**Background**

Farmers, fencing crews and small contractors load engines, pumps, stones and posts into pickups, often alone and away from a forklift. They need a hydraulic pickup crane with a hand winch. It stays bolted in the bed and folds down for the road. We expect to sell 2,000 a year.

The maker is a general steel fabricator with sawing, laser and plasma cutting, punching, tube and plate bending, machining, welding and painting. Outside suppliers offer castings, forgings, gears, heat treatment, plating, mouldings, springs, hydraulics, rope and fasteners.

**Goals**

- Lift 450 kg at a reach of at least 800 mm, and 225 kg at 1,250 mm or more, from the mast's axis with the boom level.
- Raise the boom from level to at least 60°.
- With 450 kg, bring the hook at least 1,300 mm above the bed, to clear its sides.
- Give 6.5 m of hook travel at every reach, for ditches and pits.
- Swing a full turn, and lock at least every 90°.
- One person works it. Aim for 160 N on the crank at full load and never exceed 250 N, the accepted limit for hand cranks. Swinging the full load takes at most 150 N at the hook.
- A hanging load stays put when the user lets go.

**Constraints**

- Carry 125% of the rated load without yielding.
- Bolt through the bed with four M12 bolts at 180 x 120 mm, the pattern of the dealers' drilling template. Beds are thin ribbed sheet, up to 15 mm thick with packers.
- Folded height above the bed: at most 1,100 mm.
- Mass: at most 55 kg, so that two people can fit it.
- Outdoors all year, with rain and road salt; up to 20 lifts a day.
- Works cost: aim for 180 euros.

---

**What the load does**

450 kg is 4,415 N. The design puts the rope 880 mm from the mast's axis with the boom short and level, so the mast takes 4,415 x 0.88 = 3.9 kN m, from any side. With 225 kg at 1,394 mm it takes 3.1 kN m. The short boom with the full load therefore sizes the mast.

**1. A boom that folds down and telescopes**

A one-piece boom for 1,250 mm would be about 1,160 mm long from a pivot 90 mm off the axis. Hung down from a pivot below 1,100 mm, it would hit the bed. I use a 60 x 60 x 4 boom with a 50 x 50 x 4 extension, both S355. One pin sets the reach at 880, 1,090, 1,242 or 1,394 mm.

- Boom at the ram pin: 4,415 N x 615 mm / 14.9 cm³ = 182 MPa, or 228 at 125%.
- Extension at the boom's mouth, fully out: 2,207 N x 585 mm / 8.7 cm³ = 148 MPa, with the end stop's slot taken off. The overlap there is 190 mm.

The pin holes go through the side walls, on the neutral axis.

**2. A bottle jack for luffing**

A cylinder with a separate hand pump and hoses does the same job with more parts to buy and seal. The cost aim favours a 3 t bottle jack: 285 mm closed, 150 mm stroke, pump and valves built in.

Its foot pin is 275 mm below the boom pivot. The ram pin is 175 mm along the boom and 52.5 mm below its axis. That triangle takes the boom from 0.7° to about 69°. The thrust peaks near 30°: 4,415 N x 670 mm / 134.5 mm = 22 kN, plus about 0.5 kN for the boom's weight, against 29.4 kN.

For the road the foot is unpinned and the jack hangs between boom and post.

**3. A long plain swivel**

A sleeve turns on two greased lands with centres 273 mm apart, so each takes 3.9 kN m / 0.273 m = 14.2 kN, or 3 MPa over 60 x 79.5 mm. At a friction of 0.1, the lands resist with 2 x 14.2 kN x 0.1 x 40 mm = 114 N m. So swinging with the boom level takes about 130 N at the hook. Lands 100 mm apart would need about 350 N. Twenty lifts a day don't call for rolling bearings on the lands.

The weight is another matter. With 4.7 kN straight on the spigot's end, at a mean radius of 35 mm, it would add 16 N m. That makes about 150 N with the boom level and about 180 N at full rise, where it acts against a shorter reach. So the sleeve's cap rests on a 55 x 78 x 16 ball thrust bearing on the spigot's end. A ring welded under the cap sits in the bearing's bore and centres it; the sleeve alone would leave it 1.5 mm of play all round. The swivel's play tilts the cap a little, so few balls carry the weight, and their wear is to be tested.

Three pairs of holes in the sleeve and one pair in the spigot give a lock every 60°.

**4. A hollow mast**

- Post: 88.9 x 5.5 pipe, 3.9 kN m / 28.3 cm³ = 137 MPa.
- Spigot: turned from 80 x 8 tube, with a 76.5 mm tenon sunk 150 mm into the post; 3.9 kN m / 22.4 cm³ = 173 MPa.

A solid spigot would add 12 kg and take the crane to 59 kg, over the limit.

The base plate is 12 mm thick with four gussets. Two 400 mm angle rails under the bed spread the clamping over the thin sheet. The M12 x 55 bolts take beds up to 18 mm.

**5. One rope fall and one gear stage**

Two falls would halve the rope pull but need 13 m of working rope. The drum, 40 mm in diameter and 80 mm long, holds 8.3 m of 5 mm rope in three layers. One fall with 9 m of rope leaves 7.7 m of travel, or 7.2 m with the boom fully out.

Without gears, a 180 mm crank would take 4,415 x 22.5 / 180 = 552 N. Module 3 gears with 11 and 42 teeth divide that by 3.82: 145 N on the first layer and 209 N on the third. With friction I estimate 162 and 235 N.

A spring-loaded pawl catches a 12-tooth ratchet on the crank shaft. A load brake would hold in lowering too, but its discs and thread cost more. So far it's left out, and heavy loads are let down with the jack as far as it goes.

**6. A small sheave let into the tip**

The sheave has a 55 mm root and sits in a slot in the extension, on plastic bushes and a 12 mm dowel. Its 8 mm cheeks stand in a notch 7 mm deep, which leaves at least 18 mm from the axle's centre to every edge. Open slots below let the rope hang plumb from level to full rise. On the pitch, the sheave is 12 rope diameters and the drum 9. Hoist practice asks about 12 and 10; a 50 mm root would give the sheave only 11. The drum still falls short, so the rope is a wear part. To reach its ratio, the drum must grow to 45 mm.

**7. One pin size**

Every pivot and setting pin is 12 mm in 13 mm holes, with a collar, pull ring and R-clip. The ram pin bends most. With the thrust spread over the ram's 28 mm width, it sees 11.25 kN x 11 mm / 170 mm³ = 728 MPa. S355 would yield, so the pins are hardened 42CrMo4.

**Making 2,000 a year**

- Post, sleeve, boom, extension, rails, handle and holder: sawn from stock sections, and drilled in jigs where they have holes. The rope slots are open-ended for milling; the end stop's slot is milled with an 8 mm cutter.
- Plate, gussets, cap, centring ring, cheeks, lugs and winch pad: laser-cut from stock plate, with holes no smaller than the thickness, except the pad's M10 threads, which are drilled and tapped. The doublers are also rolled.
- Post, head, boom and extension groups: MIG-welded in jigs, then powder-coated, with bearing faces and threads masked.
- Winch frame, saddle and crank: laser-cut and bent, with holes clear of the bends. Bush seats are made in line after bending.
- Drum flanges, gear ring, ratchet and pawl: laser-cut, with the gear's rivet holes and the pawl's pin hole drilled; the toothed parts and the pawl's nose are hardened.
- Pinion: turned, broached, hobbed and hardened.
- Spigot, pins, shaft, drum core, spacers and sheave: turned.
- Grips: moulded, with draft. Grip spindle: cold-headed. Pawl spring: coiled from stainless wire.
- Winch steel: zinc-plated.
- Bought: jack, rope with eye, hook, thrust bearing, bushes, dowel, clips, rings, grease nipples and fasteners.

**Assembly**

1. Weld and coat the post, head, boom and extension groups.
2. Bolt the base to its rails, grease the spigot, set the greased thrust bearing on its end, lower the head on and pin it.
3. Fit the sheave; slide the extension into the boom, pin it and screw in its stop.
4. Weld the drum, rivet on its gear and clamp the rope. Screw the winch frame to the boom; fit pawl, ratchet, pinion, shaft, drum and crank.
5. Pin the jack's ram to the boom, then the boom to the head.
6. Reeve the rope, and stow the foot pin and handle.
7. Bleed the jack and proof-load the crane, mast included.

**Check against the brief**

The model below doesn't have the changes asked for in this text yet, and all of them hold up its release.

- Reach: met, 880 mm with 450 kg and 1,394 mm with 225 kg.
- Boom angle: met, from within 1° of level to about 69°.
- Hook height with 450 kg: met by calculation. The sheave is 1,686 mm above the bed; less about 220 mm for eye and hook, that leaves about 1,470 mm.
- Hook travel: met, 7.2 m at the longest reach.
- Swing and lock: met, a full turn and every 60°.
- One person: not shown. The boom is lifted level by hand and held while the jack's foot is pinned. The force must be worked out, and a prop added if it takes two.
- Crank force: the 160 N aim is missed, at an estimated 162 N on the first layer and 235 N on the top one. The 250 N limit is to be tested. The larger drum would take 235 x 35 / 32.5 = 253 N, so the gears must divide by at least 3.82 x 253 / 160 = 6.04, plus any added friction, which slows hoisting. That takes at least 67 teeth on the gear, 201 mm on the pitch circle, so the frame must grow and carry the drum higher.
- Swing force: not shown, as it hangs on the friction. Greased, at 0.1, I estimate about 130 N with the boom level. At full rise the thrust bearing saves 16 N m / 0.35 m = 46 N of 180 N and leaves about 135 N. Dry, it takes 195 N or more even when level, so greasing is a condition of use. This is still to be measured at the hook, since a friction of 0.12 instead of 0.1 would make it 162 N. Above 150 N, the lands must get low-friction liners.
- Load holds when let go: met in hoisting and luffing. Missed in lowering by winch: with the pawl parked, a released crank runs away. The winch must get the load brake after all.
- 125% load: the tubes hold in overall bending, at 228 MPa or less against 355, and so does the base plate, at 285. The ram pin sees 910 MPa, so its hardening must give a higher yield stress than that. The jack sees 22 x 1.25 + 0.5 = 28 kN of its 29.4 kN, so its overload valve must open above that. At the gussets' noses I estimate 400 to 500 MPa at rated load, so local yield is likely and the target is missed there until a proof load shows otherwise. The gussets and, if need be, the plate must grow until the stress worked out there at 125% is below 355 MPa, which adds mass. A thicker plate also needs its holes drilled and, past 15 mm, longer bolts. The boom's 4 mm wall also bends locally beside the ram lugs, which is to be worked out at 125% and tested; above 355 MPa, the lugs need a doubler. The hook is rated at 500 kg and 125% is 563 kg, so hook and rope need their suppliers' proof, or stronger ones must take their place.
- Bed fixing: met, 180 x 120 mm and up to 18 mm. Whether the thin sheet carries the mast's 3.9 kN m isn't shown; that needs a sum for the weakest bed, and longer rails, a larger base plate or both if it fails.
- Folded height: met, 1,011 mm above the bed.
- Mass: 47 kg as modelled. The changes may add 8 kg at most, so it is to be checked again with them.
- Weather: to be tested; powder coat, zinc and grease serve it.
- Twenty lifts a day: fatigue isn't worked out yet. The welds at gussets and ram lugs must be checked for it, over a life in years that the buyer has still to name.
- Cost: not costed. Stock sections, laser-cut flats and the bought jack serve it; the load brake and the other changes will raise it. The sum is due before release.

One more trade-off: without an end stop, the unpinned extension would pull right out. An M6 screw in the boom's underside runs in a slot in the extension and catches it 8 mm past the longest setting. The slot raises the extension's stress from 131 to 148 MPa. The screw is meant for a pull by hand, not for a fall, so the reach must still be set with the boom level.

design.py (build123d, millimetres) builds the pieces and their assembly, and ends with product, the parts list, where each made piece names the folder of its shop programs. Its other words: bodies: what moves as one, the first standing still; joins: how the copies of a body hold; joints: a tree, each at 0 in the pose drawn; flexible: thin and springy; stops: copies that meet at the end of a range; loops: pins that close a linkage; couples: gears, screws, belts and cables; followers: pushed along until they touch; springs: their two ends; cables: drawn only; order: each copy with the way it comes from, and how far; show: about six seconds of the product at work; stands: false if it is held, hung or bolted down; mounted: what a wall, door or bench holds; bends: pressed aside as the other moves; in_place: wound, tied or threaded where it sits; carries: the load of its use; yearly: how many are made in a year; spec: the ratings, loads, sizes and flows of such a product. Part 1 of 2:

FILE: design.py
"""Hydraulic pickup crane with hand winch, 450 kg, folded for the road."""
import math

from build123d import *


# Base and post
RAIL_L, RAIL_LEG, RAIL_T, RAIL_Y = 400, 45, 5, 87
PLATE_L, PLATE_W, PLATE_T = 240, 180, 12
BOLT_X, SPARE_X, BOLT_Y, BOLT_HOLE = 90, 25, 60, 13.5  # clearance for M12
DECK = RAIL_LEG + PLATE_T
BOLT_L = 55  # takes a bed or packers up to 18 thick
POST_D, POST_L = 88.9, 637
POST_WALL = 5.5  # 3 inch schedule 40
PLUG_D, PLUG_UP, PLUG_TURNS = 16, 20, (45, 135)  # plug welds tie the spigot's lower end to the post
SPIGOT_D, SPIGOT_WALL, SPIGOT_L, SPIGOT_LEAD = 80, 8, 490, 2
TENON_D, LAND_D, LAND_L, WAIST_D = 76.5, 79.5, 60, 78  # turned: 1.4 of play in the post, 1.5 in the sleeve
GUSSET_LONG, GUSSET_SHORT, GUSSET_H, GUSSET_NOSE = 50, 40, 50, 3
LUG_T = 6  # gussets, cheeks, lugs and cap
HOLDER_D, HOLDER_WALL, HOLDER_L, HOLDER_Z, HOLDER_TURN = 32, 3.5, 62, 315, -40
HANDLE_D, HANDLE_WALL, HANDLE_L, HANDLE_LEAN, HANDLE_TURN = 20, 2, 545, 4.5, 215
NOTCH_W, NOTCH_DEEP = 5, 8  # turns the jack's release screw
GRIP_D, GRIP_L, GRIP_WALL, GRIP_VENT = 25, 84, 2.5, 6
GRIP_BORE = HANDLE_D - 0.6  # it is stretched on to the tube

# Swivel head
SLEEVE_D, SLEEVE_L, SLEEVE_Z = 90, 349, 701
SLEEVE_WALL = 4.5  # cold-drawn tube to EN 10305-1, bore 81 +-0.4
SLEEVE_TOP = SLEEVE_Z + SLEEVE_L
BEARING_BORE, BEARING_D, BEARING_H = 55, 78, 16  # ball thrust bearing 51111, between the spigot's end and the cap
SPIGOT_TOP = SLEEVE_TOP - BEARING_H
SPIGOT_Z = SPIGOT_TOP - SPIGOT_L
TENON_L, PLUG_Z = DECK + POST_L - SPIGOT_Z, SPIGOT_Z + PLUG_UP - DECK
LOCK_Z, LOCK_HOLES, LOCK_X = 915, 6, -54.5
NIPPLE_ZS, NIPPLE_TURN, NIPPLE_WASHER = (SLEEVE_Z + LAND_L / 2, SPIGOT_TOP - LAND_L / 2), 140, 1.6  # one over each land
PIVOT_X, PIVOT_Z, FOOT_Z = 90, 1008, 733
CHEEK_GAP, CHEEK_H, CHEEK_NOSE, CHEEK_R = 62, 58, 20, 22
CHEEK_ROOT = math.sqrt(SLEEVE_D**2 - CHEEK_GAP**2) / 2
DOUBLER_T, DOUBLER_ARC, DOUBLER_TURN = 3, 70.5, 47.5

# Ring pins
PIN_D, PIN_HOLE, COLLAR_D, COLLAR_T, STUB_L = 12, 13, 22, 3, 7  # the holes leave room for paint and for the welds' pull
LOCK_PIN_L, BOOM_PIN_L, RAM_PIN_L = 107, 83, 51
CLIP_END, CLIP_HOLE, CLIP_WIRE = 5, 3, 2.5
RING_D, RING_WIRE, RING_HOLE, RING_HOLE_Z = 25, 1.6, 4, 6
RING_Z = RING_HOLE_Z + RING_D / 2 - RING_WIRE

# Boom: x along it from its pivot, y across, z toward the crank
FOLD = 78.5
BOOM_A, BOOM_L, BOOM_TAIL = 60, 745, 26
TUBE_WALL, TUBE_R = 4, 6
BOOM_HOLES = (128, 338, 490, 642)
RAM_X, RAM_Y, LUG_FOOT, LUG_TIP, LUG_H = 175, -52.5, 70, 24, 38
LUG_GAP = 30
PAD_X, PAD_L, PAD_W, PAD_T = 153, 123, 70, 12
EXT_A, EXT_END = 50, 795
EXT_L = 780
EXT_TRAVEL = BOOM_HOLES[-1] - BOOM_HOLES[0]
STOP_X, STOP_D, STOP_W, STOP_PLAY = 600, 6, 8, 8  # a screw in the boom's underside runs in a slot in the extension
TIP_X, TIP_L, TIP_H, TIP_T = 742.5, 40, 39, 8
TIP_SUNK, TIP_PLAY = 7, 0.4  # the cheeks stand in a notch, on the tube's side walls, and keep 1.5 d all round the axle
AXLE_D, AXLE_SEAT = 12.02, 11.97  # an m6 dowel in reamed seats
ROPE_D = 5
SHEAVE_X, SHEAVE_Y, SHEAVE_D, SHEAVE_ROOT, SHEAVE_RIM = 760.55, 36.48, 70, 55, 16  # sunk in the tube, and placed so that the thimble seats in the slot; 12 rope diameters on the pitch
SHEAVE_W, SHEAVE_HUB, SHEAVE_BORE, GROOVE_R, GROOVE_ANGLE = 30, 20, 14, 2.7, 60
SHEAVE_R = (SHEAVE_ROOT + ROPE_D) / 2
SLOT_W, SHEAVE_SLOT, FALL_SLOT, MOUTH_SLOT = 20, 75, 133, 70  # open slots: the rope hangs free from level to full rise
FALL_L, FALL_LEAN = 75.5, 11  # wound home, the thimble is wedged in the slot
THIMBLE_R, FERRULE_L, FERRULE_TOP = 8.5, 20, 47
HOOK_LEAN, EYE_R, EYE_BAR = 22, 10, 6

# Jack: z along it from its foot pin
JACK_CLOSED, JACK_STROKE = 285, 150
JACK_OUT, JACK_LEAN = 93, 1.87
SHELL_D, SHELL_TOP, RAM_D, GLAND_TOP = 58, 247, 28, 259
FLANGE_L, FLANGE_W, FLANGE_Z, FLANGE_T, COLLAR_TOP = 80, 72, 35, 7, 72
EAR_W, EAR_T, EAR_SPAN = 37, 6, 60
PUMP_X, PUMP_TOP, PUMP_PIN_Z, PLUNGER_D = 47, 116, 134, 12
LINK_Y, LINK_Z, LINK_PIN = 20, 66, 6
SOCKET_D, SOCKET_UP, SOCKET_DIP = 26, 20, 10

# Winch: origin on the pad under the drum's axis, axes as the boom's
WINCH_X, WINCH_BACK, WINCH_FRONT, FRAME_T, FRAME_R = 268, -110, 15, 4, 8
FRAME_GAP = 126
FRAME_OUT = FRAME_GAP / 2 + FRAME_T
WINCH_SCREWS, SCREW_HOLE = ((-88, -20), (-88, 20), (-8, 0)), 11
DRUM_BOLT_HOLE = 10.1  # a close fit on the plain shank keeps the gears' centres
MODULE, GEAR_TEETH, PINION_TEETH, SHIFT, BACKLASH, MESH = 3, 42, 11, 0.4, 0.2, 210
DRUM_AT = Vector(0, 81.5)
SHAFT_AT = DRUM_AT + Vector(MODULE * (GEAR_TEETH + PINION_TEETH) / 2, 0).rotate(Axis.Z, MESH)
PAWL_AT = SHAFT_AT + Vector(-30, 23)
DRUM_D, DRUM_T = 132, 3
ROPE_FLANGE_T, ROPE_SLOT, ROPE_BEND_R = 5, 32, 25  # the rope's end slants through this slot
CORE_D, CORE_W, STUB_D, SPACER_D, DRUM_PLAY = 40, 80, 28, 16, 0.25
GEAR_T, GEAR_BORE, RIVET_R, RIVET_D, RIVETS = 12, 84, 50, 5, 6
RIVET_HOLE = RIVET_D + 0.2
ROPE_HOLE_R, ROPE_HOLE, ROPE_TURN, DOT_R, DOT_D, DOT_TURN = 23.5, 7, -30, 27, 2.5, -65
COIL_D = CORE_D + 6 * ROPE_D  # three layers hold 8.3 m
CLAMP_AT, CLAMP_L, CLAMP_W, CLAMP_T, CLAMP_D, CLAMP_SPAN = (ROPE_HOLE_R, -43), 28, 16, 4, 5, 13  # two M5
SHAFT_D, SHAFT_AF, JOURNAL_D, JOURNAL_PLAY, CRANK_AF = 18, 14, 14, 0.15, 10
BUSH_D, BUSH_L, BUSH_FLANGE, BUSH_T = 20, 10, 25, 3
PINION_T, RATCHET_T, RATCHET_D, RATCHET_ROOT, RATCHET_TEETH = 12, 6, 40, 31, 12
RATCHET_TURN, RATCHET_HOOK = 5, 2  # undercut teeth draw the pawl in, so it comes off only once the crank has taken the load
KEY_PLAY = 0.3
SHAFT_HALF = FRAME_GAP / 2 - 3.5
RATCHET_Z = SHAFT_HALF - RATCHET_T
PINION_Z = RATCHET_Z - PINION_T
GEAR_Z = PINION_Z - 1.5  # the pinion clears the flange
CORE_Z = GEAR_Z - DRUM_T - CORE_W
WINCH_Z = -CORE_Z - CORE_W / 2  # puts the drum's middle in line with the sheave
SADDLE_Z = FRAME_OUT + BUSH_T + 0.6
SADDLE_L, SADDLE_W, SADDLE_H, SADDLE_T, SADDLE_R = 32, 33, 12, 2.5, 2
CRANK_R, CRANK_W, CRANK_T, CRANK_STEP_X, CRANK_STEP, CRANK_BEND_R, CRANK_TURN = 180, 24, 6, 25, 25, 9, -9.5
CRANK_Z = SADDLE_Z + SADDLE_T
THREAD_Z, THREAD_L = CRANK_Z + CRANK_T - 0.5, 16
RELIEF_D, RELIEF_W = 8, 2.5
CIRCLIP_Z, CIRCLIP_GROOVE, CIRCLIP_SLOT = -SADDLE_Z - 1.1, 13.4, 1.1  # DIN 471 14 x 1
KNOB_D, KNOB_L, KNOB_CORE, KNOB_RIBS, KNOB_RECESS = 24, 90, 16, 7, 8
SPINDLE_D, SPINDLE_HEAD, SPINDLE_HEAD_T, SPINDLE_THREAD_L, SPINDLE_SLOT, SPINDLE_HOLE = 10, 14, 4, 18, 2, 8.3
KNOB_BORE, KNOB_MOUTH = SPINDLE_D + 0.3, KNOB_D - 6
SPINDLE_L = KNOB_L - KNOB_RECESS + 1
PAWL_T, PAWL_SEAT, PAWL_HOLE, PAWL_BOLT_HOLE, PAWL_HEAD, PAWL_HEAD_T = 8, 10, 10.2, 6.5, 14, 3.5
PAWL_Z, PAWL_SEAT_L = FRAME_GAP / 2 - PAWL_T - 0.2, PAWL_T + 0.4
PAWL_OUTLINE = [(-41, -3), (-30, -4), (-20, -13), (-14, -23), (7.4, -31.3), (15.1, -29.3), (8.2, -20.5),
                (7, -13), (9, -2), (17, 15), (9, 21), (-8.5, 20), (-14, 9), (-41, 8)]
# The spring pulls the pawl's pin past its pivot: in on the ratchet or, 43 degrees on, back against the frame's edge
PAWL_PIN_D, PAWL_PIN_L, PAWL_PIN_AT, PAWL_OFF = 4, 25, Vector(16, 0).rotate(Axis.Z, 110), -42.8
NECK_D, NECK_W, NECK_Z, RIDGE_D = 2.4, 1.4, 3, 4.02  # DIN 1469: a neck for the spring's hook; its three ridges are drawn as their mean
SPRING_WIRE, SPRING_D, SPRING_COILS, SPRING_FREE, SPRING_HOLE = 1, 7, 42, 54, 3
SPRING_FOOT = Vector(WINCH_BACK + 4, FRAME_T, FRAME_OUT - PAWL_PIN_L + NECK_Z)
SPRING_RUN = PAWL_AT + PAWL_PIN_AT - (SPRING_FOOT.X, SPRING_FOOT.Y)
SPRING_L = round(SPRING_RUN.length - PAWL_PIN_D / 2, 1)

UP = (Align.CENTER, Align.CENTER, Align.MIN)
DOWN = (Align.CENTER, Align.CENTER, Align.MAX)
ALONG_X, ALONG_Y, OVER = Rot(0, 90, 0), Rot(90, 0, 0), Rot(180, 0, 0)


def tube(d, wall, length):
    with BuildPart() as part:
        Cylinder(d / 2, length, align=UP)
        Hole(d / 2 - wall)
    return part.part


def revolved(*profile):
    with BuildPart() as part:
        with BuildSketch(Plane.XZ):
            Polygon(*profile, align=None)
        revolve(axis=Axis.Z)
    return part.part


def square_tube(side, start, length):
    with BuildPart() as part:
        with BuildSketch(Plane.YZ.offset(start)):
            RectangleRounded(side, side, TUBE_R)
            RectangleRounded(side - 2 * TUBE_WALL, side - 2 * TUBE_WALL, TUBE_R - TUBE_WALL, mode=Mode.SUBTRACT)
        extrude(amount=length)
    return part.part


def open_slot(end, length, y, width=SLOT_W):
    """Cuts one wall of a square tube from its end, or both ways from a point along it."""
    with BuildPart() as slot:
        with BuildSketch(Plane.XZ.offset(-y)):
            with Locations((end, 0)):
                SlotOverall(2 * length, width)
        extrude(amount=2 * TUBE_WALL, both=True)
    return slot.part


def flats(d, across):
    with BuildSketch() as outline:
        Circle(d / 2)
        Rectangle(d, across, mode=Mode.INTERSECT)
    return outline.sketch


def radial(r, angle):
    return Vector(r, 0).rotate(Axis.Z, angle)


def involute_gear(teeth, shift):
    """20 degree teeth with filleted roots, the first on +x."""
    pitch, pressure = MODULE * teeth / 2, math.radians(20)
    base, tip, root = pitch * math.cos(pressure), pitch + MODULE * (1 + shift), pitch - MODULE * (1.25 - shift)
    half = (MODULE * (math.pi / 2 + 2 * shift * math.tan(pressure)) - BACKLASH) / (2 * pitch) + math.tan(pressure) - pressure
    rolls = [math.sqrt((tip / base) ** 2 - 1) * k / 4 for k in range(5)]
    foot = [(root + up * MODULE, math.degrees(half + out * MODULE / root)) for up, out in ((0, 0.3), (0.15, 0.07))]
    flank = foot + [(base * math.hypot(1, t), math.degrees(half - t + math.atan(t))) for t in rolls]
    step = 360 / teeth
    tooth = [(r, -a) for r, a in flank] + [(tip, 0)] + flank[::-1] + [(root, step / 2)]
    points = [radial(r, a + k * step) for k in range(teeth) for r, a in tooth]
    return Face(Wire([Edge.make_three_point_arc(*(points + points[:1])[i:i + 3]) for i in range(0, len(points), 2)]))


# ---------------------------------------------------------------- base and post
def make_rail():
    with BuildPart() as rail:
        with BuildSketch(Plane.YZ):
            Rectangle(RAIL_LEG, RAIL_T, align=Align.MIN)
            Rectangle(RAIL_T, RAIL_LEG, align=Align.MIN)
        extrude(amount=RAIL_L / 2, both=True)
        with Locations(*[(x, RAIL_Y - BOLT_Y) for x in (-BOLT_X, -SPARE_X, SPARE_X, BOLT_X)]):
            Hole(BOLT_HOLE / 2)
    return rail.part


def make_base_plate():
    with BuildPart() as plate:
        with BuildSketch():
            RectangleRounded(PLATE_L, PLATE_W, 2)
            with GridLocations(2 * BOLT_X, 2 * BOLT_Y, 2, 2):
                Circle(BOLT_HOLE / 2, mode=Mode.SUBTRACT)
            with GridLocations(2 * SPARE_X, 2 * BOLT_Y, 2, 2):
                Circle(BOLT_HOLE / 2, mode=Mode.SUBTRACT)
            Circle(BOLT_HOLE / 2, mode=Mode.SUBTRACT)  # drains the post
        extrude(amount=PLATE_T)
    return plate.part


def make_post():
    with BuildPart() as post:
        add(tube(POST_D, POST_WALL, POST_L))
        with Locations(*[Pos(Z=PLUG_Z) * Rot(Z=turn) * ALONG_X for turn in PLUG_TURNS]):
            Cylinder(PLUG_D / 2, POST_D, align=UP, mode=Mode.SUBTRACT)  # filled with weld and dressed flush
    return post.part


def make_spigot():
    """Its shoulder stands on the post; two lands carry the sleeve, and the waist between them holds grease."""
    bore, tenon, land, waist, lead = SPIGOT_D / 2 - SPIGOT_WALL, TENON_D / 2, LAND_D / 2, WAIST_D / 2, SPIGOT_LEAD
    low, high = SLEEVE_Z - SPIGOT_Z + LAND_L, SPIGOT_L - LAND_L
    with BuildPart() as spigot:
        add(revolved((bore, 0), (tenon - lead, 0), (tenon, lead), (tenon, TENON_L), (land, TENON_L), (land, low), (waist, low + lead), (waist, high - lead),
                     (land, high), (land, SPIGOT_L - lead), (land - lead, SPIGOT_L), (bore, SPIGOT_L)))
        with Locations(Pos(Z=LOCK_Z - SPIGOT_Z) * ALONG_X):
            Hole(PIN_HOLE / 2)  # for the lock pin
    return spigot.part


def gusset(length):
    with BuildPart() as part:
        with BuildSketch():
            Polygon((0, 0), (length, 0), (length, GUSSET_NOSE), (GUSSET_NOSE, GUSSET_H), (0, GUSSET_H), align=None)
        extrude(amount=LUG_T)
    return part.part


def make_long_gusset():
    return gusset(GUSSET_LONG)


def make_short_gusset():
    return gusset(GUSSET_SHORT)


def make_holder():
    return tube(HOLDER_D, HOLDER_WALL, HOLDER_L)


def make_pump_handle():
    with BuildPart() as handle:
        add(tube(HANDLE_D, HANDLE_WALL, HANDLE_L))
        with BuildSketch(Plane.XY.rotated((0, 90, 0))):
            SlotOverall(2 * NOTCH_DEEP, NOTCH_W)
        extrude(amount=HANDLE_D, both=True, mode=Mode.SUBTRACT)
    return handle.part


def make_handle_grip():
    bore, vent, draft = GRIP_BORE / 2, GRIP_VENT / 2, GRIP_L * math.tan(math.radians(0.6))
    with BuildPart() as grip:
        add(revolved((bore, 0), (GRIP_D / 2 + draft / 2, 0), (GRIP_D / 2 - draft / 2, GRIP_L),
                     (vent, GRIP_L), (vent, GRIP_L - GRIP_WALL), (bore, GRIP_L - GRIP_WALL)))
        fillet(grip.edges().filter_by(GeomType.CIRCLE).group_by(Axis.Z)[-1].sort_by(SortBy.RADIUS)[-1], 2)
    return grip.part


# ---------------------------------------------------------------- swivel head
def make_sleeve():
    with BuildPart() as sleeve:
        add(tube(SLEEVE_D, SLEEVE_WALL, SLEEVE_L))
        with Locations(*[Pos(Z=LOCK_Z - SLEEVE_Z) * Rot(Z=k * 360 / LOCK_HOLES) * ALONG_X for k in range(LOCK_HOLES // 2)]):
            Hole(PIN_HOLE / 2)
        with Locations(*[Pos(Z=z - SLEEVE_Z) * Rot(Z=NIPPLE_TURN) * ALONG_X for z in NIPPLE_ZS]):
            Cylinder(3, SLEEVE_D, align=UP, mode=Mode.SUBTRACT)  # M6 for the DIN 71412 nipples
    return sleeve.part


def make_cap():
    with BuildPart() as cap:
        Cylinder(SLEEVE_D / 2 - 2, LUG_T, align=UP)  # the weld fills the rim
    return cap.part


def make_centring_ring():
    return tube(BEARING_BORE - 0.5, 12, LUG_T)  # welded to the cap inside its own bore, clear of the bearing


def make_doubler():
    with BuildPart() as doubler:
        with BuildSketch(Plane.XZ):
            with Locations((SLEEVE_D / 2, 0)):
                Rectangle(DOUBLER_T, CHEEK_H, align=(Align.MIN, Align.CENTER))
        revolve(axis=Axis.Z, revolution_arc=DOUBLER_ARC)
    return doubler.part


def make_cheek():
    with BuildPart() as cheek:
        with BuildSketch() as outline:
            with Locations((CHEEK_NOSE, 0)):
                Rectangle(PIVOT_X + CHEEK_NOSE - CHEEK_ROOT, CHEEK_H, align=(Align.MAX, Align.CENTER))
            fillet(outline.vertices().group_by(Axis.X)[-1], CHEEK_R)
        extrude(amount=LUG_T)
        Hole(PIN_HOLE / 2)
    return cheek.part


def ring_pin(length):
    r = PIN_D / 2
    with BuildPart() as pin:
        add(revolved((0, -length), (r - 1, -length), (r, 1 - length), (r, 0), (COLLAR_D / 2, 0), (COLLAR_D / 2, COLLAR_T - 0.5), (COLLAR_D / 2 - 0.5, COLLAR_T),
                     (r, COLLAR_T), (r, COLLAR_T + STUB_L - 0.5), (r - 0.5, COLLAR_T + STUB_L), (0, COLLAR_T + STUB_L)))
        with Locations(Pos(Z=RING_HOLE_Z) * ALONG_Y):
            Hole(RING_HOLE / 2)
        with Locations(Pos(Z=CLIP_END - length) * ALONG_X):
            Hole(CLIP_HOLE / 2)  # for a 2.5 mm R-clip
    return pin.part


def make_lock_pin():
    return ring_pin(LOCK_PIN_L)


def make_boom_pin():
    return ring_pin(BOOM_PIN_L)


def make_ram_pin():
    return ring_pin(RAM_PIN_L)


# ---------------------------------------------------------------- boom and extension
def make_boom():
    with BuildPart() as boom:
        add(square_tube(BOOM_A, -BOOM_TAIL, BOOM_L))
        with Locations(*[(x, 0) for x in (0, *BOOM_HOLES)]):
            Hole(PIN_HOLE / 2)
        add(open_slot(BOOM_L - BOOM_TAIL, MOUTH_SLOT, -BOOM_A / 2), mode=Mode.SUBTRACT)
        with Locations(Pos(STOP_X, -BOOM_A / 2) * ALONG_Y):
            Cylinder(STOP_D / 2, 3 * TUBE_WALL, mode=Mode.SUBTRACT)  # M6 for the stop screw
    return boom.part


def make_ram_lug():
    foot = -RAM_Y - BOOM_A / 2
    with BuildPart() as lug:
        with BuildSketch() as outline:
            Polygon((-LUG_FOOT / 2, foot), (-LUG_TIP / 2, foot - LUG_H), (LUG_TIP / 2, foot - LUG_H), (LUG_FOOT / 2, foot), align=None)
            fillet(outline.vertices().group_by(Axis.Y)[0], 3)
        extrude(amount=LUG_T)
        Hole(PIN_HOLE / 2)
    return lug.part


def make_winch_pad():
    with BuildPart() as pad:
        with BuildSketch():
            with Locations((PAD_X + PAD_L / 2 - WINCH_X, 0)):
                RectangleRounded(PAD_L, PAD_W, 2)
        extrude(amount=PAD_T)
        with Locations(*WINCH_SCREWS):
            Hole(5)  # M10
    return pad.part

def make_extension():
    with BuildPart() as extension:
        add(square_tube(EXT_A, EXT_END - EXT_L, EXT_L))
        with Locations((BOOM_HOLES[0], 0)):
            Hole(PIN_HOLE / 2)
        add(open_slot(EXT_END, SHEAVE_SLOT, EXT_A / 2), mode=Mode.SUBTRACT)
        add(open_slot(EXT_END, FALL_SLOT, -EXT_A / 2), mode=Mode.SUBTRACT)
        add(open_slot(STOP_X - EXT_TRAVEL / 2, (EXT_TRAVEL + STOP_D) / 2 + STOP_PLAY, -EXT_A / 2, STOP_W), mode=Mode.SUBTRACT)
        with Locations((TIP_X + TIP_L / 2, EXT_A / 2)):
            Box(TIP_L + TIP_PLAY, 2 * TIP_SUNK, EXT_A, mode=Mode.SUBTRACT)  # the cheeks' butt welds are dressed flush
    return extension.part


def make_tip_cheek():
    with BuildPart() as cheek:
        with BuildSketch() as outline:
            with Locations((TIP_X - SHEAVE_X, EXT_A / 2 - TIP_SUNK - SHEAVE_Y)):
                Rectangle(TIP_L, TIP_SUNK + TIP_H, align=Align.MIN)
            fillet(outline.vertices().group_by(Axis.Y)[-1], 3)
        extrude(amount=TIP_T)
        Hole(AXLE_SEAT / 2)
    return cheek.part


def make_sheave():
    flank = math.radians(GROOVE_ANGLE / 2)
    apex = SHEAVE_ROOT / 2 + GROOVE_R - GROOVE_R / math.sin(flank)
    mouth = (SHEAVE_D - apex) * math.tan(flank)
    with BuildPart() as sheave:
        Cylinder(SHEAVE_D / 2, SHEAVE_RIM)
        Cylinder(SHEAVE_HUB / 2, SHEAVE_W)
        with BuildSketch(Plane.XZ) as groove:
            Polygon((apex, 0), (SHEAVE_D, -mouth), (SHEAVE_D, mouth), align=None)
            fillet(groove.vertices().sort_by(Axis.X)[0], GROOVE_R)
        revolve(axis=Axis.Z, mode=Mode.SUBTRACT)
        Hole(SHEAVE_BORE / 2)  # H7 for two flanged bushes
    return sheave.part


# ---------------------------------------------------------------- winch
def frame_side():
    with BuildSketch() as side:
        with Locations((WINCH_BACK, 0)):
            Rectangle(WINCH_FRONT - WINCH_BACK, 1, align=Align.MIN)
        with Locations(DRUM_AT):
            Circle(WINCH_FRONT)
        with Locations(PAWL_AT):
            Circle(PAWL_AT.X - WINCH_BACK)
        make_hull()
    return side.sketch

def make_winch_frame():
    with BuildPart() as frame:
        with BuildSketch(Plane.ZY.offset(-WINCH_FRONT)) as channel:
            Rectangle(2 * FRAME_OUT, 2 * DRUM_AT.Y, align=(Align.CENTER, Align.MIN))
            fillet(channel.vertices().group_by(Axis.Y)[0], FRAME_R + FRAME_T)
            with Locations((0, FRAME_T + 2 * DRUM_AT.Y)):
                RectangleRounded(FRAME_GAP, 4 * DRUM_AT.Y, FRAME_R, mode=Mode.SUBTRACT)
        extrude(amount=WINCH_FRONT - WINCH_BACK)
        extrude(frame_side(), FRAME_OUT, both=True, mode=Mode.INTERSECT)
        for at, d in ((DRUM_AT, DRUM_BOLT_HOLE), (SHAFT_AT, BUSH_D), (PAWL_AT, PAWL_BOLT_HOLE)):
            with Locations(at):
                Hole(d / 2)
        with Locations(*[Pos(x, 0, z - WINCH_Z) * ALONG_Y for x, z in WINCH_SCREWS]):
            Hole(SCREW_HOLE / 2)
        with Locations(Pos(SPRING_FOOT) * ALONG_Y):
            Hole(SPRING_HOLE / 2)  # the pawl spring's lower hook
    return frame.part


def make_drum_core():
    end, bore, r = FRAME_GAP / 2 - DRUM_PLAY, (SPACER_D + DRUM_PLAY) / 2, STUB_D / 2
    return revolved((bore, -end), (r - 0.5, -end), (r, 0.5 - end), (r, CORE_Z), (CORE_D / 2, CORE_Z), (CORE_D / 2, CORE_Z + CORE_W),
                    (r, CORE_Z + CORE_W), (r, end - 0.5), (r - 0.5, end), (bore, end))


def drum_flange(t):
    return tube(DRUM_D, (DRUM_D - STUB_D) / 2 - 0.15, t)  # welded to the stub on the outer face, clear of the rope


def make_gear_flange():
    with BuildPart() as flange:
        add(drum_flange(DRUM_T))
        with PolarLocations(RIVET_R, RIVETS):
            Hole(RIVET_HOLE / 2)
        for r, turn, d in ((ROPE_HOLE_R, ROPE_TURN, ROPE_HOLE), (DOT_R, DOT_TURN, DOT_D)):
            with Locations(radial(r, turn)):
                Hole(d / 2)
    return flange.part


def make_rope_flange():
    with BuildPart() as flange:
        add(drum_flange(ROPE_FLANGE_T))
        with BuildSketch():
            with Locations((ROPE_HOLE_R, -ROPE_SLOT / 2)):
                SlotOverall(ROPE_SLOT, ROPE_HOLE, rotation=90)
        extrude(amount=ROPE_FLANGE_T, mode=Mode.SUBTRACT)
        with Locations(CLAMP_AT), GridLocations(CLAMP_SPAN, 0, 2, 1):
            Hole(CLAMP_D / 2)
    return flange.part


def make_rope_clamp():
    with BuildPart() as clamp:
        with BuildSketch():
            RectangleRounded(CLAMP_L, CLAMP_W, 4)
            with GridLocations(CLAMP_SPAN, 0, 2, 1):
                Circle(CLAMP_D / 2 + 0.25, mode=Mode.SUBTRACT)
        extrude(amount=CLAMP_T)
    return clamp.part


def make_gear_ring():
    with BuildPart() as ring:
        extrude(involute_gear(GEAR_TEETH, -SHIFT), GEAR_T)
        Hole(GEAR_BORE / 2)
        with PolarLocations(RIVET_R, RIVETS):
            Hole(RIVET_HOLE / 2)
    return ring.part


def make_drum_spacer():
    return tube(SPACER_D, (SPACER_D - DRUM_BOLT_HOLE) / 2, FRAME_GAP)


def make_crank_shaft():
    r, end = (JOURNAL_D - JOURNAL_PLAY) / 2, THREAD_Z + THREAD_L
    with BuildPart() as shaft:
        add(revolved((0, CIRCLIP_Z - 3), (r - 0.5, CIRCLIP_Z - 3), (r, CIRCLIP_Z - 2.5), (r, CIRCLIP_Z), (CIRCLIP_GROOVE / 2, CIRCLIP_Z),
                     (CIRCLIP_GROOVE / 2, CIRCLIP_Z + CIRCLIP_SLOT), (r, CIRCLIP_Z + CIRCLIP_SLOT), (r, -SHAFT_HALF), (SHAFT_D / 2, -SHAFT_HALF),
                     (SHAFT_D / 2, SHAFT_HALF), (r, SHAFT_HALF), (r, THREAD_Z), (RELIEF_D / 2, THREAD_Z), (RELIEF_D / 2, THREAD_Z + RELIEF_W),
                     (5, THREAD_Z + RELIEF_W), (5, end - 1), (4, end), (0, end)))  # M10
        for across, start in ((SHAFT_AF, PINION_Z), (CRANK_AF, SADDLE_Z)):
            with Locations((0, (across + SHAFT_D) / 2, start), (0, -(across + SHAFT_D) / 2, start)):
                Box(SHAFT_D, SHAFT_D, end, align=UP, mode=Mode.SUBTRACT)
    return shaft.part


def make_pinion():
    with BuildPart() as pinion:
        with BuildSketch():
            add(involute_gear(PINION_TEETH, SHIFT))
            add(flats(SHAFT_D + KEY_PLAY, SHAFT_AF + KEY_PLAY), mode=Mode.SUBTRACT)
        extrude(amount=PINION_T)
    return pinion.part


def make_ratchet():
    with BuildPart() as ratchet:
        with BuildSketch():
            Polygon(*[radial(d / 2, RATCHET_TURN + k * 360 / RATCHET_TEETH + lean) for k in range(RATCHET_TEETH)
                      for d, lean in ((RATCHET_ROOT, 0), (RATCHET_D, -RATCHET_HOOK))], align=None)
            add(flats(SHAFT_D + KEY_PLAY, SHAFT_AF + KEY_PLAY), mode=Mode.SUBTRACT)
        extrude(amount=RATCHET_T)
    return ratchet.part


def make_pawl():
    with BuildPart() as pawl:
        with BuildSketch() as outline:
            Polygon(*PAWL_OUTLINE, align=None)
            fillet(outline.vertices().filter_by(lambda v: v.Y > -25), 5)  # all but the nose
        extrude(amount=PAWL_T)
        Hole(PAWL_HOLE / 2)
        with Locations(PAWL_PIN_AT):
            Hole(PAWL_PIN_D / 2)
    return pawl.part


def make_pawl_spacer():
    with BuildPart() as spacer:
        with BuildSketch():
            RegularPolygon(PAWL_HEAD / 2, 6, major_radius=False)
        extrude(amount=-PAWL_HEAD_T)
        Cylinder(PAWL_SEAT / 2, PAWL_SEAT_L, align=UP)
        Hole(3)  # M6
    return spacer.part


def make_pawl_spring():
    return tube(SPRING_D, SPRING_WIRE, SPRING_L)  # hooked in the frame's floor and in the pin's neck; drawn without hooks


def crank_hole():
    return flats(JOURNAL_D + KEY_PLAY, CRANK_AF + KEY_PLAY)


def make_saddle():
    with BuildPart() as saddle:
        with BuildSketch(Plane.YZ) as channel:
            Rectangle(SADDLE_W, SADDLE_H, align=(Align.CENTER, Align.MIN))
            fillet(channel.vertices().group_by(Axis.Y)[0], SADDLE_R + SADDLE_T)
            with Locations((0, SADDLE_T + SADDLE_H)):
                RectangleRounded(SADDLE_W - 2 * SADDLE_T, 2 * SADDLE_H, SADDLE_R, mode=Mode.SUBTRACT)
        extrude(amount=SADDLE_L / 2, both=True)
        extrude(crank_hole(), SADDLE_T, mode=Mode.SUBTRACT)
    return saddle.part


def make_crank():
    start, end, mid = -SADDLE_L / 2, CRANK_R + CRANK_W / 2, CRANK_T / 2
    with BuildPart() as crank:
        with BuildLine(Plane.XZ) as path:
            FilletPolyline((start, mid), (CRANK_STEP_X, mid), (CRANK_STEP_X + CRANK_STEP, mid + CRANK_STEP), (end, mid + CRANK_STEP), radius=CRANK_BEND_R + mid)
        with BuildSketch(Plane.YZ.offset(start)):
            Rectangle(CRANK_W, CRANK_T, align=(Align.CENTER, Align.MIN))
        sweep(path=path.wire())
        with BuildSketch():
            with Locations(((start + end) / 2, 0)):
                SlotOverall(end - start, CRANK_W)
            add(crank_hole(), mode=Mode.SUBTRACT)
        extrude(amount=CRANK_STEP + CRANK_T, mode=Mode.INTERSECT)
        with Locations((CRANK_R, 0)):
            Hole(SPINDLE_HOLE / 2)
    return crank.part


def knob_hollow():
    """The bore, drafted both ways from its middle, and the recess for the spindle's head."""
    floor, waist, mouth = KNOB_L - KNOB_RECESS, KNOB_BORE / 2, KNOB_MOUTH / 2
    end = waist + floor / 2 * math.tan(math.radians(0.6))
    return revolved((0, -30), (end + 0.4, -30), (end, 0), (waist, floor / 2), (end, floor), (mouth - 0.2, floor), (mouth + 0.6, KNOB_L + 30), (0, KNOB_L + 30))


def make_crank_grip():
    core, rib, rim, neck = KNOB_CORE / 2, KNOB_D / 2 - 1, KNOB_D / 2, KNOB_L - KNOB_RECESS - 3
    ribs = [(r, k * neck / KNOB_RIBS + z) for k in range(KNOB_RIBS) for r, z in ((core, 0.2), (rib, 0.5), (rib, 3.4), (core, 3.7))]
    with BuildPart() as grip:
        add(revolved((0, -0.2), *ribs, (core, neck), (rim, neck + 0.4), (rim, KNOB_L - 0.4), (0, KNOB_L + 0.4)))
        chamfer(grip.edges().filter_by(GeomType.CIRCLE).sort_by(Axis.Z)[-1], 1)
        add(knob_hollow(), mode=Mode.SUBTRACT)
    return grip.part


def make_spindle():
    r, head, top = SPINDLE_D / 2, SPINDLE_HEAD / 2, SPINDLE_L + SPINDLE_HEAD_T
    with BuildPart() as spindle:
        add(revolved((0, -SPINDLE_THREAD_L), (3, -SPINDLE_THREAD_L), (4, 1 - SPINDLE_THREAD_L), (4, -1.5), (3.6, -1.5), (3.6, 0),
                     (r, 0), (r, SPINDLE_L), (head, SPINDLE_L), (head, top - 1), (head - 1, top), (0, top)))  # M8
        with Locations((0, 0, top)):
            Box(SPINDLE_HEAD, SPINDLE_SLOT, SPINDLE_SLOT, align=DOWN, mode=Mode.SUBTRACT)
    return spindle.part


# ---------------------------------------------------------------- bought: jack
def make_jack_body():
    front = -FLANGE_W / 2
    with BuildPart() as body:
        with Locations((0, 0, FLANGE_Z)):
            Box(FLANGE_L, FLANGE_W, FLANGE_T, align=UP)
            fillet(body.edges().filter_by(Axis.Z), 5)
            Cylinder(EAR_SPAN / 2 + 4, 4, align=DOWN)
            Cone(SHELL_D / 2 + 6.5, SHELL_D / 2 + 4, COLLAR_TOP - FLANGE_Z, align=UP)
        for y in (-EAR_SPAN / 2, EAR_SPAN / 2 - EAR_T):
            with BuildSketch(Plane.XZ.offset(y)):
                Circle(EAR_W / 2)
                Rectangle(EAR_W, FLANGE_Z, align=(Align.CENTER, Align.MIN))
                Circle(PIN_HOLE / 2, mode=Mode.SUBTRACT)
            extrude(amount=EAR_T)
        with Locations((0, 0, COLLAR_TOP)):
            Cylinder(SHELL_D / 2, SHELL_TOP - COLLAR_TOP, align=UP)
        fillet(body.edges().group_by(Axis.Z)[-1], 6)
        with BuildSketch(Plane.XY.offset(SHELL_TOP)):
            RegularPolygon(20, 6, major_radius=False)  # gland nut
        extrude(amount=GLAND_TOP - SHELL_TOP)
        for turn in (45, 135, 225, 315):  # ribs to the flange's corners
            with BuildSketch(Plane.XZ.rotated((0, 0, turn))):
                Polygon((0, FLANGE_Z + FLANGE_T), (47, FLANGE_Z + FLANGE_T), (33, COLLAR_TOP - 8), (0, COLLAR_TOP - 8), align=None)
            extrude(amount=2, both=True)
        with BuildSketch(Plane.XZ):  # bosses of the release and overload valves
            with Locations((-4, FLANGE_Z + 18), (14, FLANGE_Z + 18)):
                Circle(11)
            with Locations((5, FLANGE_Z + 12)):
                Rectangle(40, 12)
        extrude(amount=-front)
        with Locations(Pos(-4, front, FLANGE_Z + 19) * ALONG_Y):
            Cylinder(4.5, 14, align=UP)  # release screw
            with Locations(Pos(Z=10) * Rot(Z=-45) * ALONG_X):
                Cylinder(1.5, 20)
        with Locations((PUMP_X, 0, FLANGE_Z + 3)):
            Cylinder(14, COLLAR_TOP - FLANGE_Z, align=UP)
            Box(PUMP_X, 20, COLLAR_TOP - FLANGE_Z - 4, align=(Align.MAX, Align.CENTER, Align.MIN))
            Box(18, LINK_Y + 7, LINK_Z - FLANGE_Z + 3, align=(Align.CENTER, Align.MIN, Align.MIN))
            Cylinder(9.5, PUMP_TOP - FLANGE_Z - 3, align=UP)
        with Locations(*[Pos(PUMP_X, 0, z) * ALONG_X for z in (FLANGE_Z + 11, FLANGE_Z + 29)]):
            Cylinder(5, 16, align=UP)  # plugs of the check valves
        with Locations((PUMP_X, 0, PUMP_TOP)):
            Cylinder(10.5, 32, align=DOWN)
        with BuildSketch(Plane.XY.offset(PUMP_TOP)):
            with Locations((PUMP_X, 0)):
                RegularPolygon(11, 6, major_radius=False, rotation=30)
        extrude(amount=-12)
        with Locations((PUMP_X, LINK_Y + 4, LINK_Z)):
            Box(12.4, 22, 16, mode=Mode.SUBTRACT)
        with Locations(Pos(PUMP_X, LINK_Y, LINK_Z) * ALONG_X):
            Cylinder(LINK_PIN / 2, 21)
        with Locations(Pos(0, SHELL_D / 2, SHELL_TOP - 45) * ALONG_Y):
            Cylinder(5, 3)  # filler plug
        with Locations((0, 0, GLAND_TOP)):
            Hole(RAM_D / 2 + 0.05, GLAND_TOP - FLANGE_Z - 15)
        with Locations((PUMP_X, 0, PUMP_TOP)):
            Hole(PLUNGER_D / 2 + 0.05, 44)
    return body.part


def make_jack_ram():
    with BuildPart() as ram:
        Cylinder(RAM_D / 2, JACK_CLOSED - FLANGE_Z - 15, align=DOWN)
        Sphere(RAM_D / 2)
        with Locations((0, 0, -30), (0, 0, -36)):
            Torus(RAM_D / 2, 0.6, mode=Mode.SUBTRACT)
        with Locations(ALONG_Y):
            Hole(PIN_HOLE / 2)
    return ram.part


def make_jack_plunger():
    with BuildPart() as plunger:
        with Locations((0, 0, 5)):
            Cylinder(PLUNGER_D / 2, 62, align=DOWN)
        with Locations(ALONG_X):
            Hole(LINK_PIN / 2 + 0.05)
    return plunger.part


LINK_TOP = Vector(PUMP_X, 0, PUMP_PIN_Z) + Vector(0, LINK_Y, 0).rotate(Axis.X, SOCKET_DIP)


def make_jack_link():
    ends = (0, 0), (LINK_TOP.Y - LINK_Y, LINK_TOP.Z - LINK_Z)
    with BuildPart() as link:
        with BuildSketch(Plane.YZ):
            SlotArc(Edge.make_line(*ends), 11)
            with Locations(*ends):
                Circle(LINK_PIN / 2 + 0.05, mode=Mode.SUBTRACT)
        extrude(amount=6, both=True)
    return link.part


def make_jack_socket():
    with BuildPart() as socket:
        with BuildSketch(Plane.YZ) as cheek:
            Polygon((-8, -6), (LINK_Y + 7, -6), (LINK_Y + 7, 8), (15, SOCKET_UP), (-22, SOCKET_UP), (-22, 8), align=None)
            fillet(cheek.vertices().group_by(Axis.Y)[0], 5)
        extrude(amount=9, both=True)
        Box(12.4, 100, 100, mode=Mode.SUBTRACT)
        with Locations(Pos(0, 18, SOCKET_UP) * ALONG_Y):
            Cylinder(SOCKET_D / 2, 56, align=UP)
            Hole(HANDLE_D / 2 + 0.5)
        with Locations(ALONG_X, Pos(Y=LINK_Y) * ALONG_X):
            Cylinder(LINK_PIN / 2, 24)
    return socket.part


# ---------------------------------------------------------------- bought: rope and hook
def make_rope_coil():
    r, x = ROPE_D / 2, ROPE_HOLE_R
    under, ridges = -ROPE_FLANGE_T - r, 2 * CORE_W // ROPE_D
    with BuildPart() as coil:
        add(revolved((CORE_D / 2, 0.2), *[(COIL_D / 2 - 1.5 * (1 - k % 2), 0.2 + k * (CORE_W - 0.4) / ridges) for k in range(ridges + 1)], (CORE_D / 2, CORE_W - 0.2)))
        with BuildLine() as tail:  # slants through the flange and runs straight under the clamp
            FilletPolyline((x, 2, r + 0.5), (x, -8, r + 0.5), (x, 8 - ROPE_SLOT, under), (x, CLAMP_AT[1] - CLAMP_W + 2, under), radius=ROPE_BEND_R)
        with BuildSketch(tail.wire() ^ 0):
            Circle(r)
        sweep(path=tail.wire())
    return coil.part


def make_rope_bight():
    with BuildPart() as bight:
        with BuildSketch(Plane.XZ):
            with Locations((SHEAVE_R, 0)):
                Circle(ROPE_D / 2)
        revolve(axis=Axis.Z, revolution_arc=90)
    return bight.part


def make_rope_eye():
    r, low = THIMBLE_R, EYE_R - EYE_BAR - 0.1
    with BuildPart() as eye:
        with BuildLine(Plane.YZ) as thimble:
            bow = CenterArc((0, low + r), r, 160, 220)
            Line(bow @ 0, bow @ 0 - (bow % 0) * 14)
            Line(bow @ 1, bow @ 1 + (bow % 1) * 14)
        with BuildSketch(thimble.wire() ^ 0):
            Circle(EYE_BAR / 2)
        sweep(path=thimble.wire())
        with BuildSketch(Plane.XY.offset(FERRULE_TOP)):
            SlotOverall(15, 9, rotation=90)
        extrude(amount=-FERRULE_L)
    return eye.part


HOOK_ROWS = [(-1, -10.5, 10, 7), (1, -17, 12, 8), (5.5, -25, 16, 10), (12.5, -38, 18, 12), (13.5, -51, 18, 12), (3.5, -59, 15, 12),
             (-8, -56.5, 13, 11), (-16.5, -46, 10, 9), (-20, -35, 7, 7), (-20.5, -27, 4, 4)]  # x, z, width, thickness
LATCH_AT = (-10, -14)


def make_hook():
    spine = Edge.make_spline([(x, 0, z) for x, z, *_ in HOOK_ROWS])
    with BuildPart() as hook:
        for x, z, width, thick in HOOK_ROWS:
            with BuildSketch(Plane((x, 0, z), (0, 1, 0), spine.tangent_at(Vector(x, 0, z)))):
                Ellipse(thick / 2, width / 2 + 0.01)
        loft()
        with Locations(ALONG_Y):
            Torus(EYE_R, EYE_BAR / 2)
        with BuildSketch(Plane.XZ):
            SlotCenterPoint((-5, -15), LATCH_AT, 6)  # nose for the latch
        extrude(amount=2, both=True)
        with Locations(Pos(LATCH_AT[0], 0, LATCH_AT[1]) * ALONG_Y):
            Cylinder(1.5, 8)
    return hook.part


def make_latch():
    x, z = LATCH_AT
    with BuildPart() as latch:
        with BuildSketch(Plane.XZ):
            Polygon((x - 4.5, z + 3), (x + 2.5, z + 3), (x + 3.5, z - 3), (x - 1, z - 18), (x - 6, z - 19), align=None)
            with Locations(LATCH_AT):
                Circle(1.5, mode=Mode.SUBTRACT)
        extrude(amount=3.1, both=True)
        with BuildSketch(Plane.XZ):
            Polygon((x - 3.5, z + 4), (x + 5, z + 4), (x + 5, z - 20), (x - 5, z - 20), align=None)
        extrude(amount=2.1, both=True, mode=Mode.SUBTRACT)
    return latch.part


# ---------------------------------------------------------------- bought: standard parts
def hexagon(across, height):
    with BuildPart() as part:
        with BuildSketch():
            RegularPolygon(across / 2, 6, major_radius=False)
        extrude(amount=height)
        add(revolved((0, 0), (across / 2, 0), (across, height / 2), (across / 2, height), (0, height)), mode=Mode.INTERSECT)
    return part.part


def hex_bolt(d, length):
    with BuildPart() as bolt:
        add(hexagon(*{5: (8, 3.5), 6: (10, 4), 10: (16, 6.4), 12: (18, 7.5)}[d]))
        Cylinder(d / 2, length, align=DOWN)
    return bolt.part

def hex_nut(d, insert=0):
    across, height = {8: (13, 6.8), 10: (16, 8.4), 12: (18, 10.8)}[d]
    with BuildPart() as nut:
        add(hexagon(across, height))
        Cylinder(0.47 * across, height + insert, align=UP)
        Hole(d / 2)
    return nut.part


def make_spring_washer():
    with BuildPart() as washer:
        add(tube(21.1, 4, 2.5))
        with Locations(Location((10.5, 0, 1.25), (30, 0, 0))):
            Box(10.5, 0.6, 10, mode=Mode.SUBTRACT)
    return washer.part


def make_rivet():
    with BuildPart() as rivet:
        Cylinder(RIVET_D / 2, GEAR_T + DRUM_T, align=DOWN)
        with Locations(Pos(), Pos(Z=-GEAR_T - DRUM_T) * OVER):
            Cone(4.35, 2, 3, align=UP)
    return rivet.part


def make_sheave_axle():
    with BuildPart() as axle:
        Cylinder(AXLE_D / 2, EXT_A, align=UP)  # flush in the cheeks; its ends are touched up with paint
        chamfer(axle.edges().filter_by(GeomType.CIRCLE), 0.8)
    return axle.part


def make_pawl_pin():
    r, neck, low, high = PAWL_PIN_D / 2, NECK_D / 2, NECK_Z - NECK_W / 2, NECK_Z + NECK_W / 2
    return revolved((0, 0), (r, 0), (r, low), (neck, low), (neck, high), (r, high), (r, PAWL_PIN_L / 2),
                    (RIDGE_D / 2, PAWL_PIN_L / 2 + 0.5), (RIDGE_D / 2, PAWL_PIN_L), (0, PAWL_PIN_L))


def flanged_bush(bore, d, length, flange, t):
    return revolved((bore / 2, t - length), (d / 2, t - length), (d / 2, 0), (flange / 2, 0), (flange / 2, t), (bore / 2, t))


def make_thrust_bearing():
    """Two washers; the balls and their cage are drawn as a ring between them."""
    bore, rim, low, high = BEARING_BORE / 2, BEARING_D / 2, 5, BEARING_H - 5
    return revolved((bore, 0), (rim, 0), (rim, low), (rim - 3, low), (rim - 3, high), (rim, high), (rim, BEARING_H),
                    (bore, BEARING_H), (bore, high), (bore + 3, high), (bore + 3, low), (bore, low))


def make_circlip():
    with BuildPart() as clip:
        with BuildSketch():
            with Locations((0, 0.4)):
                Circle(CIRCLIP_GROOVE / 2 + 1.7)
            with Locations((0, -7)):
                RectangleRounded(10, 5.5, 1)
            Circle(CIRCLIP_GROOVE / 2, mode=Mode.SUBTRACT)
            Rectangle(3.3, 12, align=(Align.CENTER, Align.MAX), mode=Mode.SUBTRACT)
            with Locations((-3.3, -7.9), (3.3, -7.9)):
                Circle(0.85, mode=Mode.SUBTRACT)
        extrude(amount=1)
    return clip.part


def make_grease_nipple():
    with BuildPart() as nipple:
        add(revolved((1.25, -5.5), (3, -5.5), (3, 3), (2.45, 4.4), (2.45, 5.8), (3.25, 6.8), (3.25, 7.9), (1.6, 10.5), (0, 10.5), (0, 0), (1.25, 0)))
        add(hexagon(7, 3))
    return nipple.part


def make_pull_ring():
    with BuildPart() as ring:
        with Locations(ALONG_X):
            Torus((RING_D - RING_WIRE) / 2, RING_WIRE / 2)
    return ring.part


def make_r_clip():
    with BuildPart() as clip:
        with BuildLine() as wire:
            Line((27, 0), (-20, 0))
            loop = JernArc((-20, 0), (-1, 0), 8.5, -240)
            FilletPolyline(loop @ 1, loop @ 1 + (loop % 1) * 11.3, (0, 10), (7.2, 3.3), (16, 11), radius=2.5)
        with BuildSketch(Plane.YZ.offset(27)):
            Circle(CLIP_WIRE / 2)
        sweep(path=wire.wire())
    return clip.part

# ---------------------------------------------------------------- places
def side(x, z, turn=0):
    """In the plane of the boom, with z toward the crank."""
    return Pos(x, 0, z) * ALONG_Y * Rot(Z=turn)


def spot(place, *at):
    return tuple((place * Pos(*at)).position)


def way(place, *along):
    return tuple((place * Pos(*along)).position - place.position)


BOOM = side(PIVOT_X, PIVOT_Z, -FOLD)
PAD = BOOM * Pos(WINCH_X, BOOM_A / 2 + PAD_T)
WINCH = PAD * Pos(Z=WINCH_Z)
SHAFT = WINCH * Pos(SHAFT_AT) * Rot(Z=CRANK_TURN)
DRUM = WINCH * Pos(DRUM_AT) * Rot(Z=MESH - (CRANK_TURN - MESH + 180 + 180 / PINION_TEETH) * PINION_TEETH / GEAR_TEETH - 20 * 360 / GEAR_TEETH)
COIL = DRUM * Pos(Z=CORE_Z) * Rot(Z=ROPE_TURN)
CLAMP = COIL * Pos(*CLAMP_AT, -ROPE_FLANGE_T - ROPE_D) * OVER
PAWL = WINCH * Pos(PAWL_AT)
SPRING = WINCH * Pos(SPRING_FOOT) * Rot(Z=-SPRING_RUN.get_angle(Vector(0, 1))) * Rot(X=-90)
KNOB = SHAFT * Pos(CRANK_R, 0, CRANK_Z + CRANK_STEP + CRANK_T)
SHEAVE = BOOM * Pos(SHEAVE_X, SHEAVE_Y)
FALL = SHEAVE * Rot(Z=-FALL_LEAN)
EYE = FALL * Pos(SHEAVE_R, -FALL_L) * Rot(X=-90)
HOOK = EYE * Rot(Y=-HOOK_LEAN)
RAM = Pos(spot(BOOM, RAM_X, RAM_Y)) * Rot(Y=-JACK_LEAN)  # folded, the jack leans on the post; at work its foot is pinned in the lower cheeks
JACK = RAM * Pos(Z=-JACK_CLOSED - JACK_OUT)
HOLDER = Pos(radial((POST_D + HOLDER_D) / 2, HOLDER_TURN)) * Pos(Z=HOLDER_Z)
HANDLE_DROP = (HOLDER_Z - DECK - HANDLE_D / 2 * math.sin(math.radians(HANDLE_LEAN))) / math.cos(math.radians(HANDLE_LEAN))  # its rim stands on the plate
HANDLE = HOLDER * Rot(Z=HANDLE_TURN) * Rot(Y=HANDLE_LEAN) * Pos(Z=-HANDLE_DROP)
LOCK_PIN = Pos(LOCK_X, 0, LOCK_Z) * Rot(Y=-90)
PIVOT_PIN = side(PIVOT_X, PIVOT_Z, 50) * Pos(Z=CHEEK_GAP / 2 + LUG_T)
REACH_PIN = BOOM * Pos(BOOM_HOLES[0], 0, -BOOM_A / 2) * OVER * Rot(Z=8)
STOWED_PIN = Pos(LOCK_X - RING_Z - 4.7, 0, LOCK_Z + RING_WIRE / 2) * Rot(Z=138)  # the jack's foot pin hangs in the lock pin's ring
RAM_PIN = BOOM * Pos(RAM_X, RAM_Y, LUG_GAP / 2 + LUG_T) * Rot(Z=180)
PINS = [(LOCK_PIN, LOCK_PIN_L), (PIVOT_PIN, BOOM_PIN_L), (REACH_PIN, BOOM_PIN_L), (STOWED_PIN, BOOM_PIN_L), (RAM_PIN, RAM_PIN_L)]
# Every clip lies square to its pin
CLIPS = [place * Pos(Z=CLIP_END - length) * Rot(X=0 if place is STOWED_PIN else 180) for place, length in PINS]
BOLTS = [Pos(x, y, DECK) for x in (-BOLT_X, BOLT_X) for y in (-BOLT_Y, BOLT_Y)]
SCREWS = [PAD * Pos(x, FRAME_T, z) * Rot(X=-90) for x, z in WINCH_SCREWS]
NIPPLES = [Rot(Z=NIPPLE_TURN) * Pos(SLEEVE_D / 2, 0, z) * ALONG_X for z in NIPPLE_ZS]
UNDER = Pos(Z=-PLATE_T - RAIL_T) * OVER

if __name__ == "__main__":
    rail, long_gusset, short_gusset = make_rail(), make_long_gusset(), make_short_gusset()
    doubler, cheek, ram_lug, tip_cheek = make_doubler(), make_cheek(), make_ram_lug(), make_tip_cheek()
    boom_pin, pull_ring, r_clip, rivet = make_boom_pin(), make_pull_ring(), make_r_clip(), make_rivet()
    shaft_bush = flanged_bush(JOURNAL_D, BUSH_D, BUSH_L, BUSH_FLANGE, BUSH_T)
    base_bolt, base_washer, spring_washer, base_nut = hex_bolt(12, BOLT_L), tube(24, 5.5, 2.5), make_spring_washer(), hex_nut(12)
    winch_screw, m10_washer, sheave_bush = hex_bolt(10, 16), tube(20, 4.75, 2), flanged_bush(AXLE_D + 0.06, SHEAVE_BORE, 15, 20, 1)
    nipple, nipple_washer, clamp_screw = make_grease_nipple(), tube(12, 2.8, NIPPLE_WASHER), hex_bolt(CLAMP_D, 14)
    assembly = Compound(children=[
        *[Rot(Z=turn) * Pos(0, RAIL_Y, RAIL_LEG) * OVER * rail for turn in (0, 180)],  # Rail
        Pos(Z=RAIL_LEG) * make_base_plate(),  # Base plate-1
        *[place * base_bolt for place in BOLTS],  # Base bolt
        *[place * UNDER * base_washer for place in BOLTS],  # Base washer
        *[place * UNDER * Pos(Z=2.5) * spring_washer for place in BOLTS],  # Spring washer
        *[place * UNDER * Pos(Z=5) * base_nut for place in BOLTS],  # Base nut
        Pos(Z=DECK) * make_post(),  # Post-1
        Pos(Z=SPIGOT_Z) * make_spigot(),  # Spigot-1
        Pos(Z=SPIGOT_TOP) * make_thrust_bearing(),  # Thrust bearing-1
        *[Rot(Z=turn) * side(POST_D / 2, DECK) * Pos(Z=-LUG_T / 2) * long_gusset for turn in (0, 180)],  # Long gusset
        *[Rot(Z=turn) * side(POST_D / 2, DECK) * Pos(Z=-LUG_T / 2) * short_gusset for turn in (90, 270)],  # Short gusset
        HOLDER * Pos(Z=-HOLDER_L / 2) * make_holder(),  # Holder-1
        HANDLE * make_pump_handle(),  # Pump handle-1
        HANDLE * Pos(Z=HANDLE_L + GRIP_WALL - GRIP_L) * make_handle_grip(),  # Handle grip-1
        Pos(Z=SLEEVE_Z) * make_sleeve(),  # Sleeve-1
        Pos(Z=SLEEVE_TOP) * make_cap(),  # Cap-1
        Pos(Z=SLEEVE_TOP - LUG_T) * make_centring_ring(),  # Centring ring-1
        *[Pos(Z=PIVOT_Z) * flip * Rot(Z=DOUBLER_TURN) * doubler for flip in (Rot(), OVER)],  # Doubler
        *[side(PIVOT_X, z) * Pos(Z=y) * cheek for z in (PIVOT_Z, FOOT_Z) for y in (CHEEK_GAP / 2, -CHEEK_GAP / 2 - LUG_T)],  # Cheek
        *[place * nipple_washer for place in NIPPLES],  # Nipple washer
        *[place * Pos(Z=NIPPLE_WASHER) * nipple for place in NIPPLES],  # Grease nipple
        LOCK_PIN * make_lock_pin(),  # Lock pin-1
        *[place * boom_pin for place in (PIVOT_PIN, REACH_PIN, STOWED_PIN)],  # Boom pin
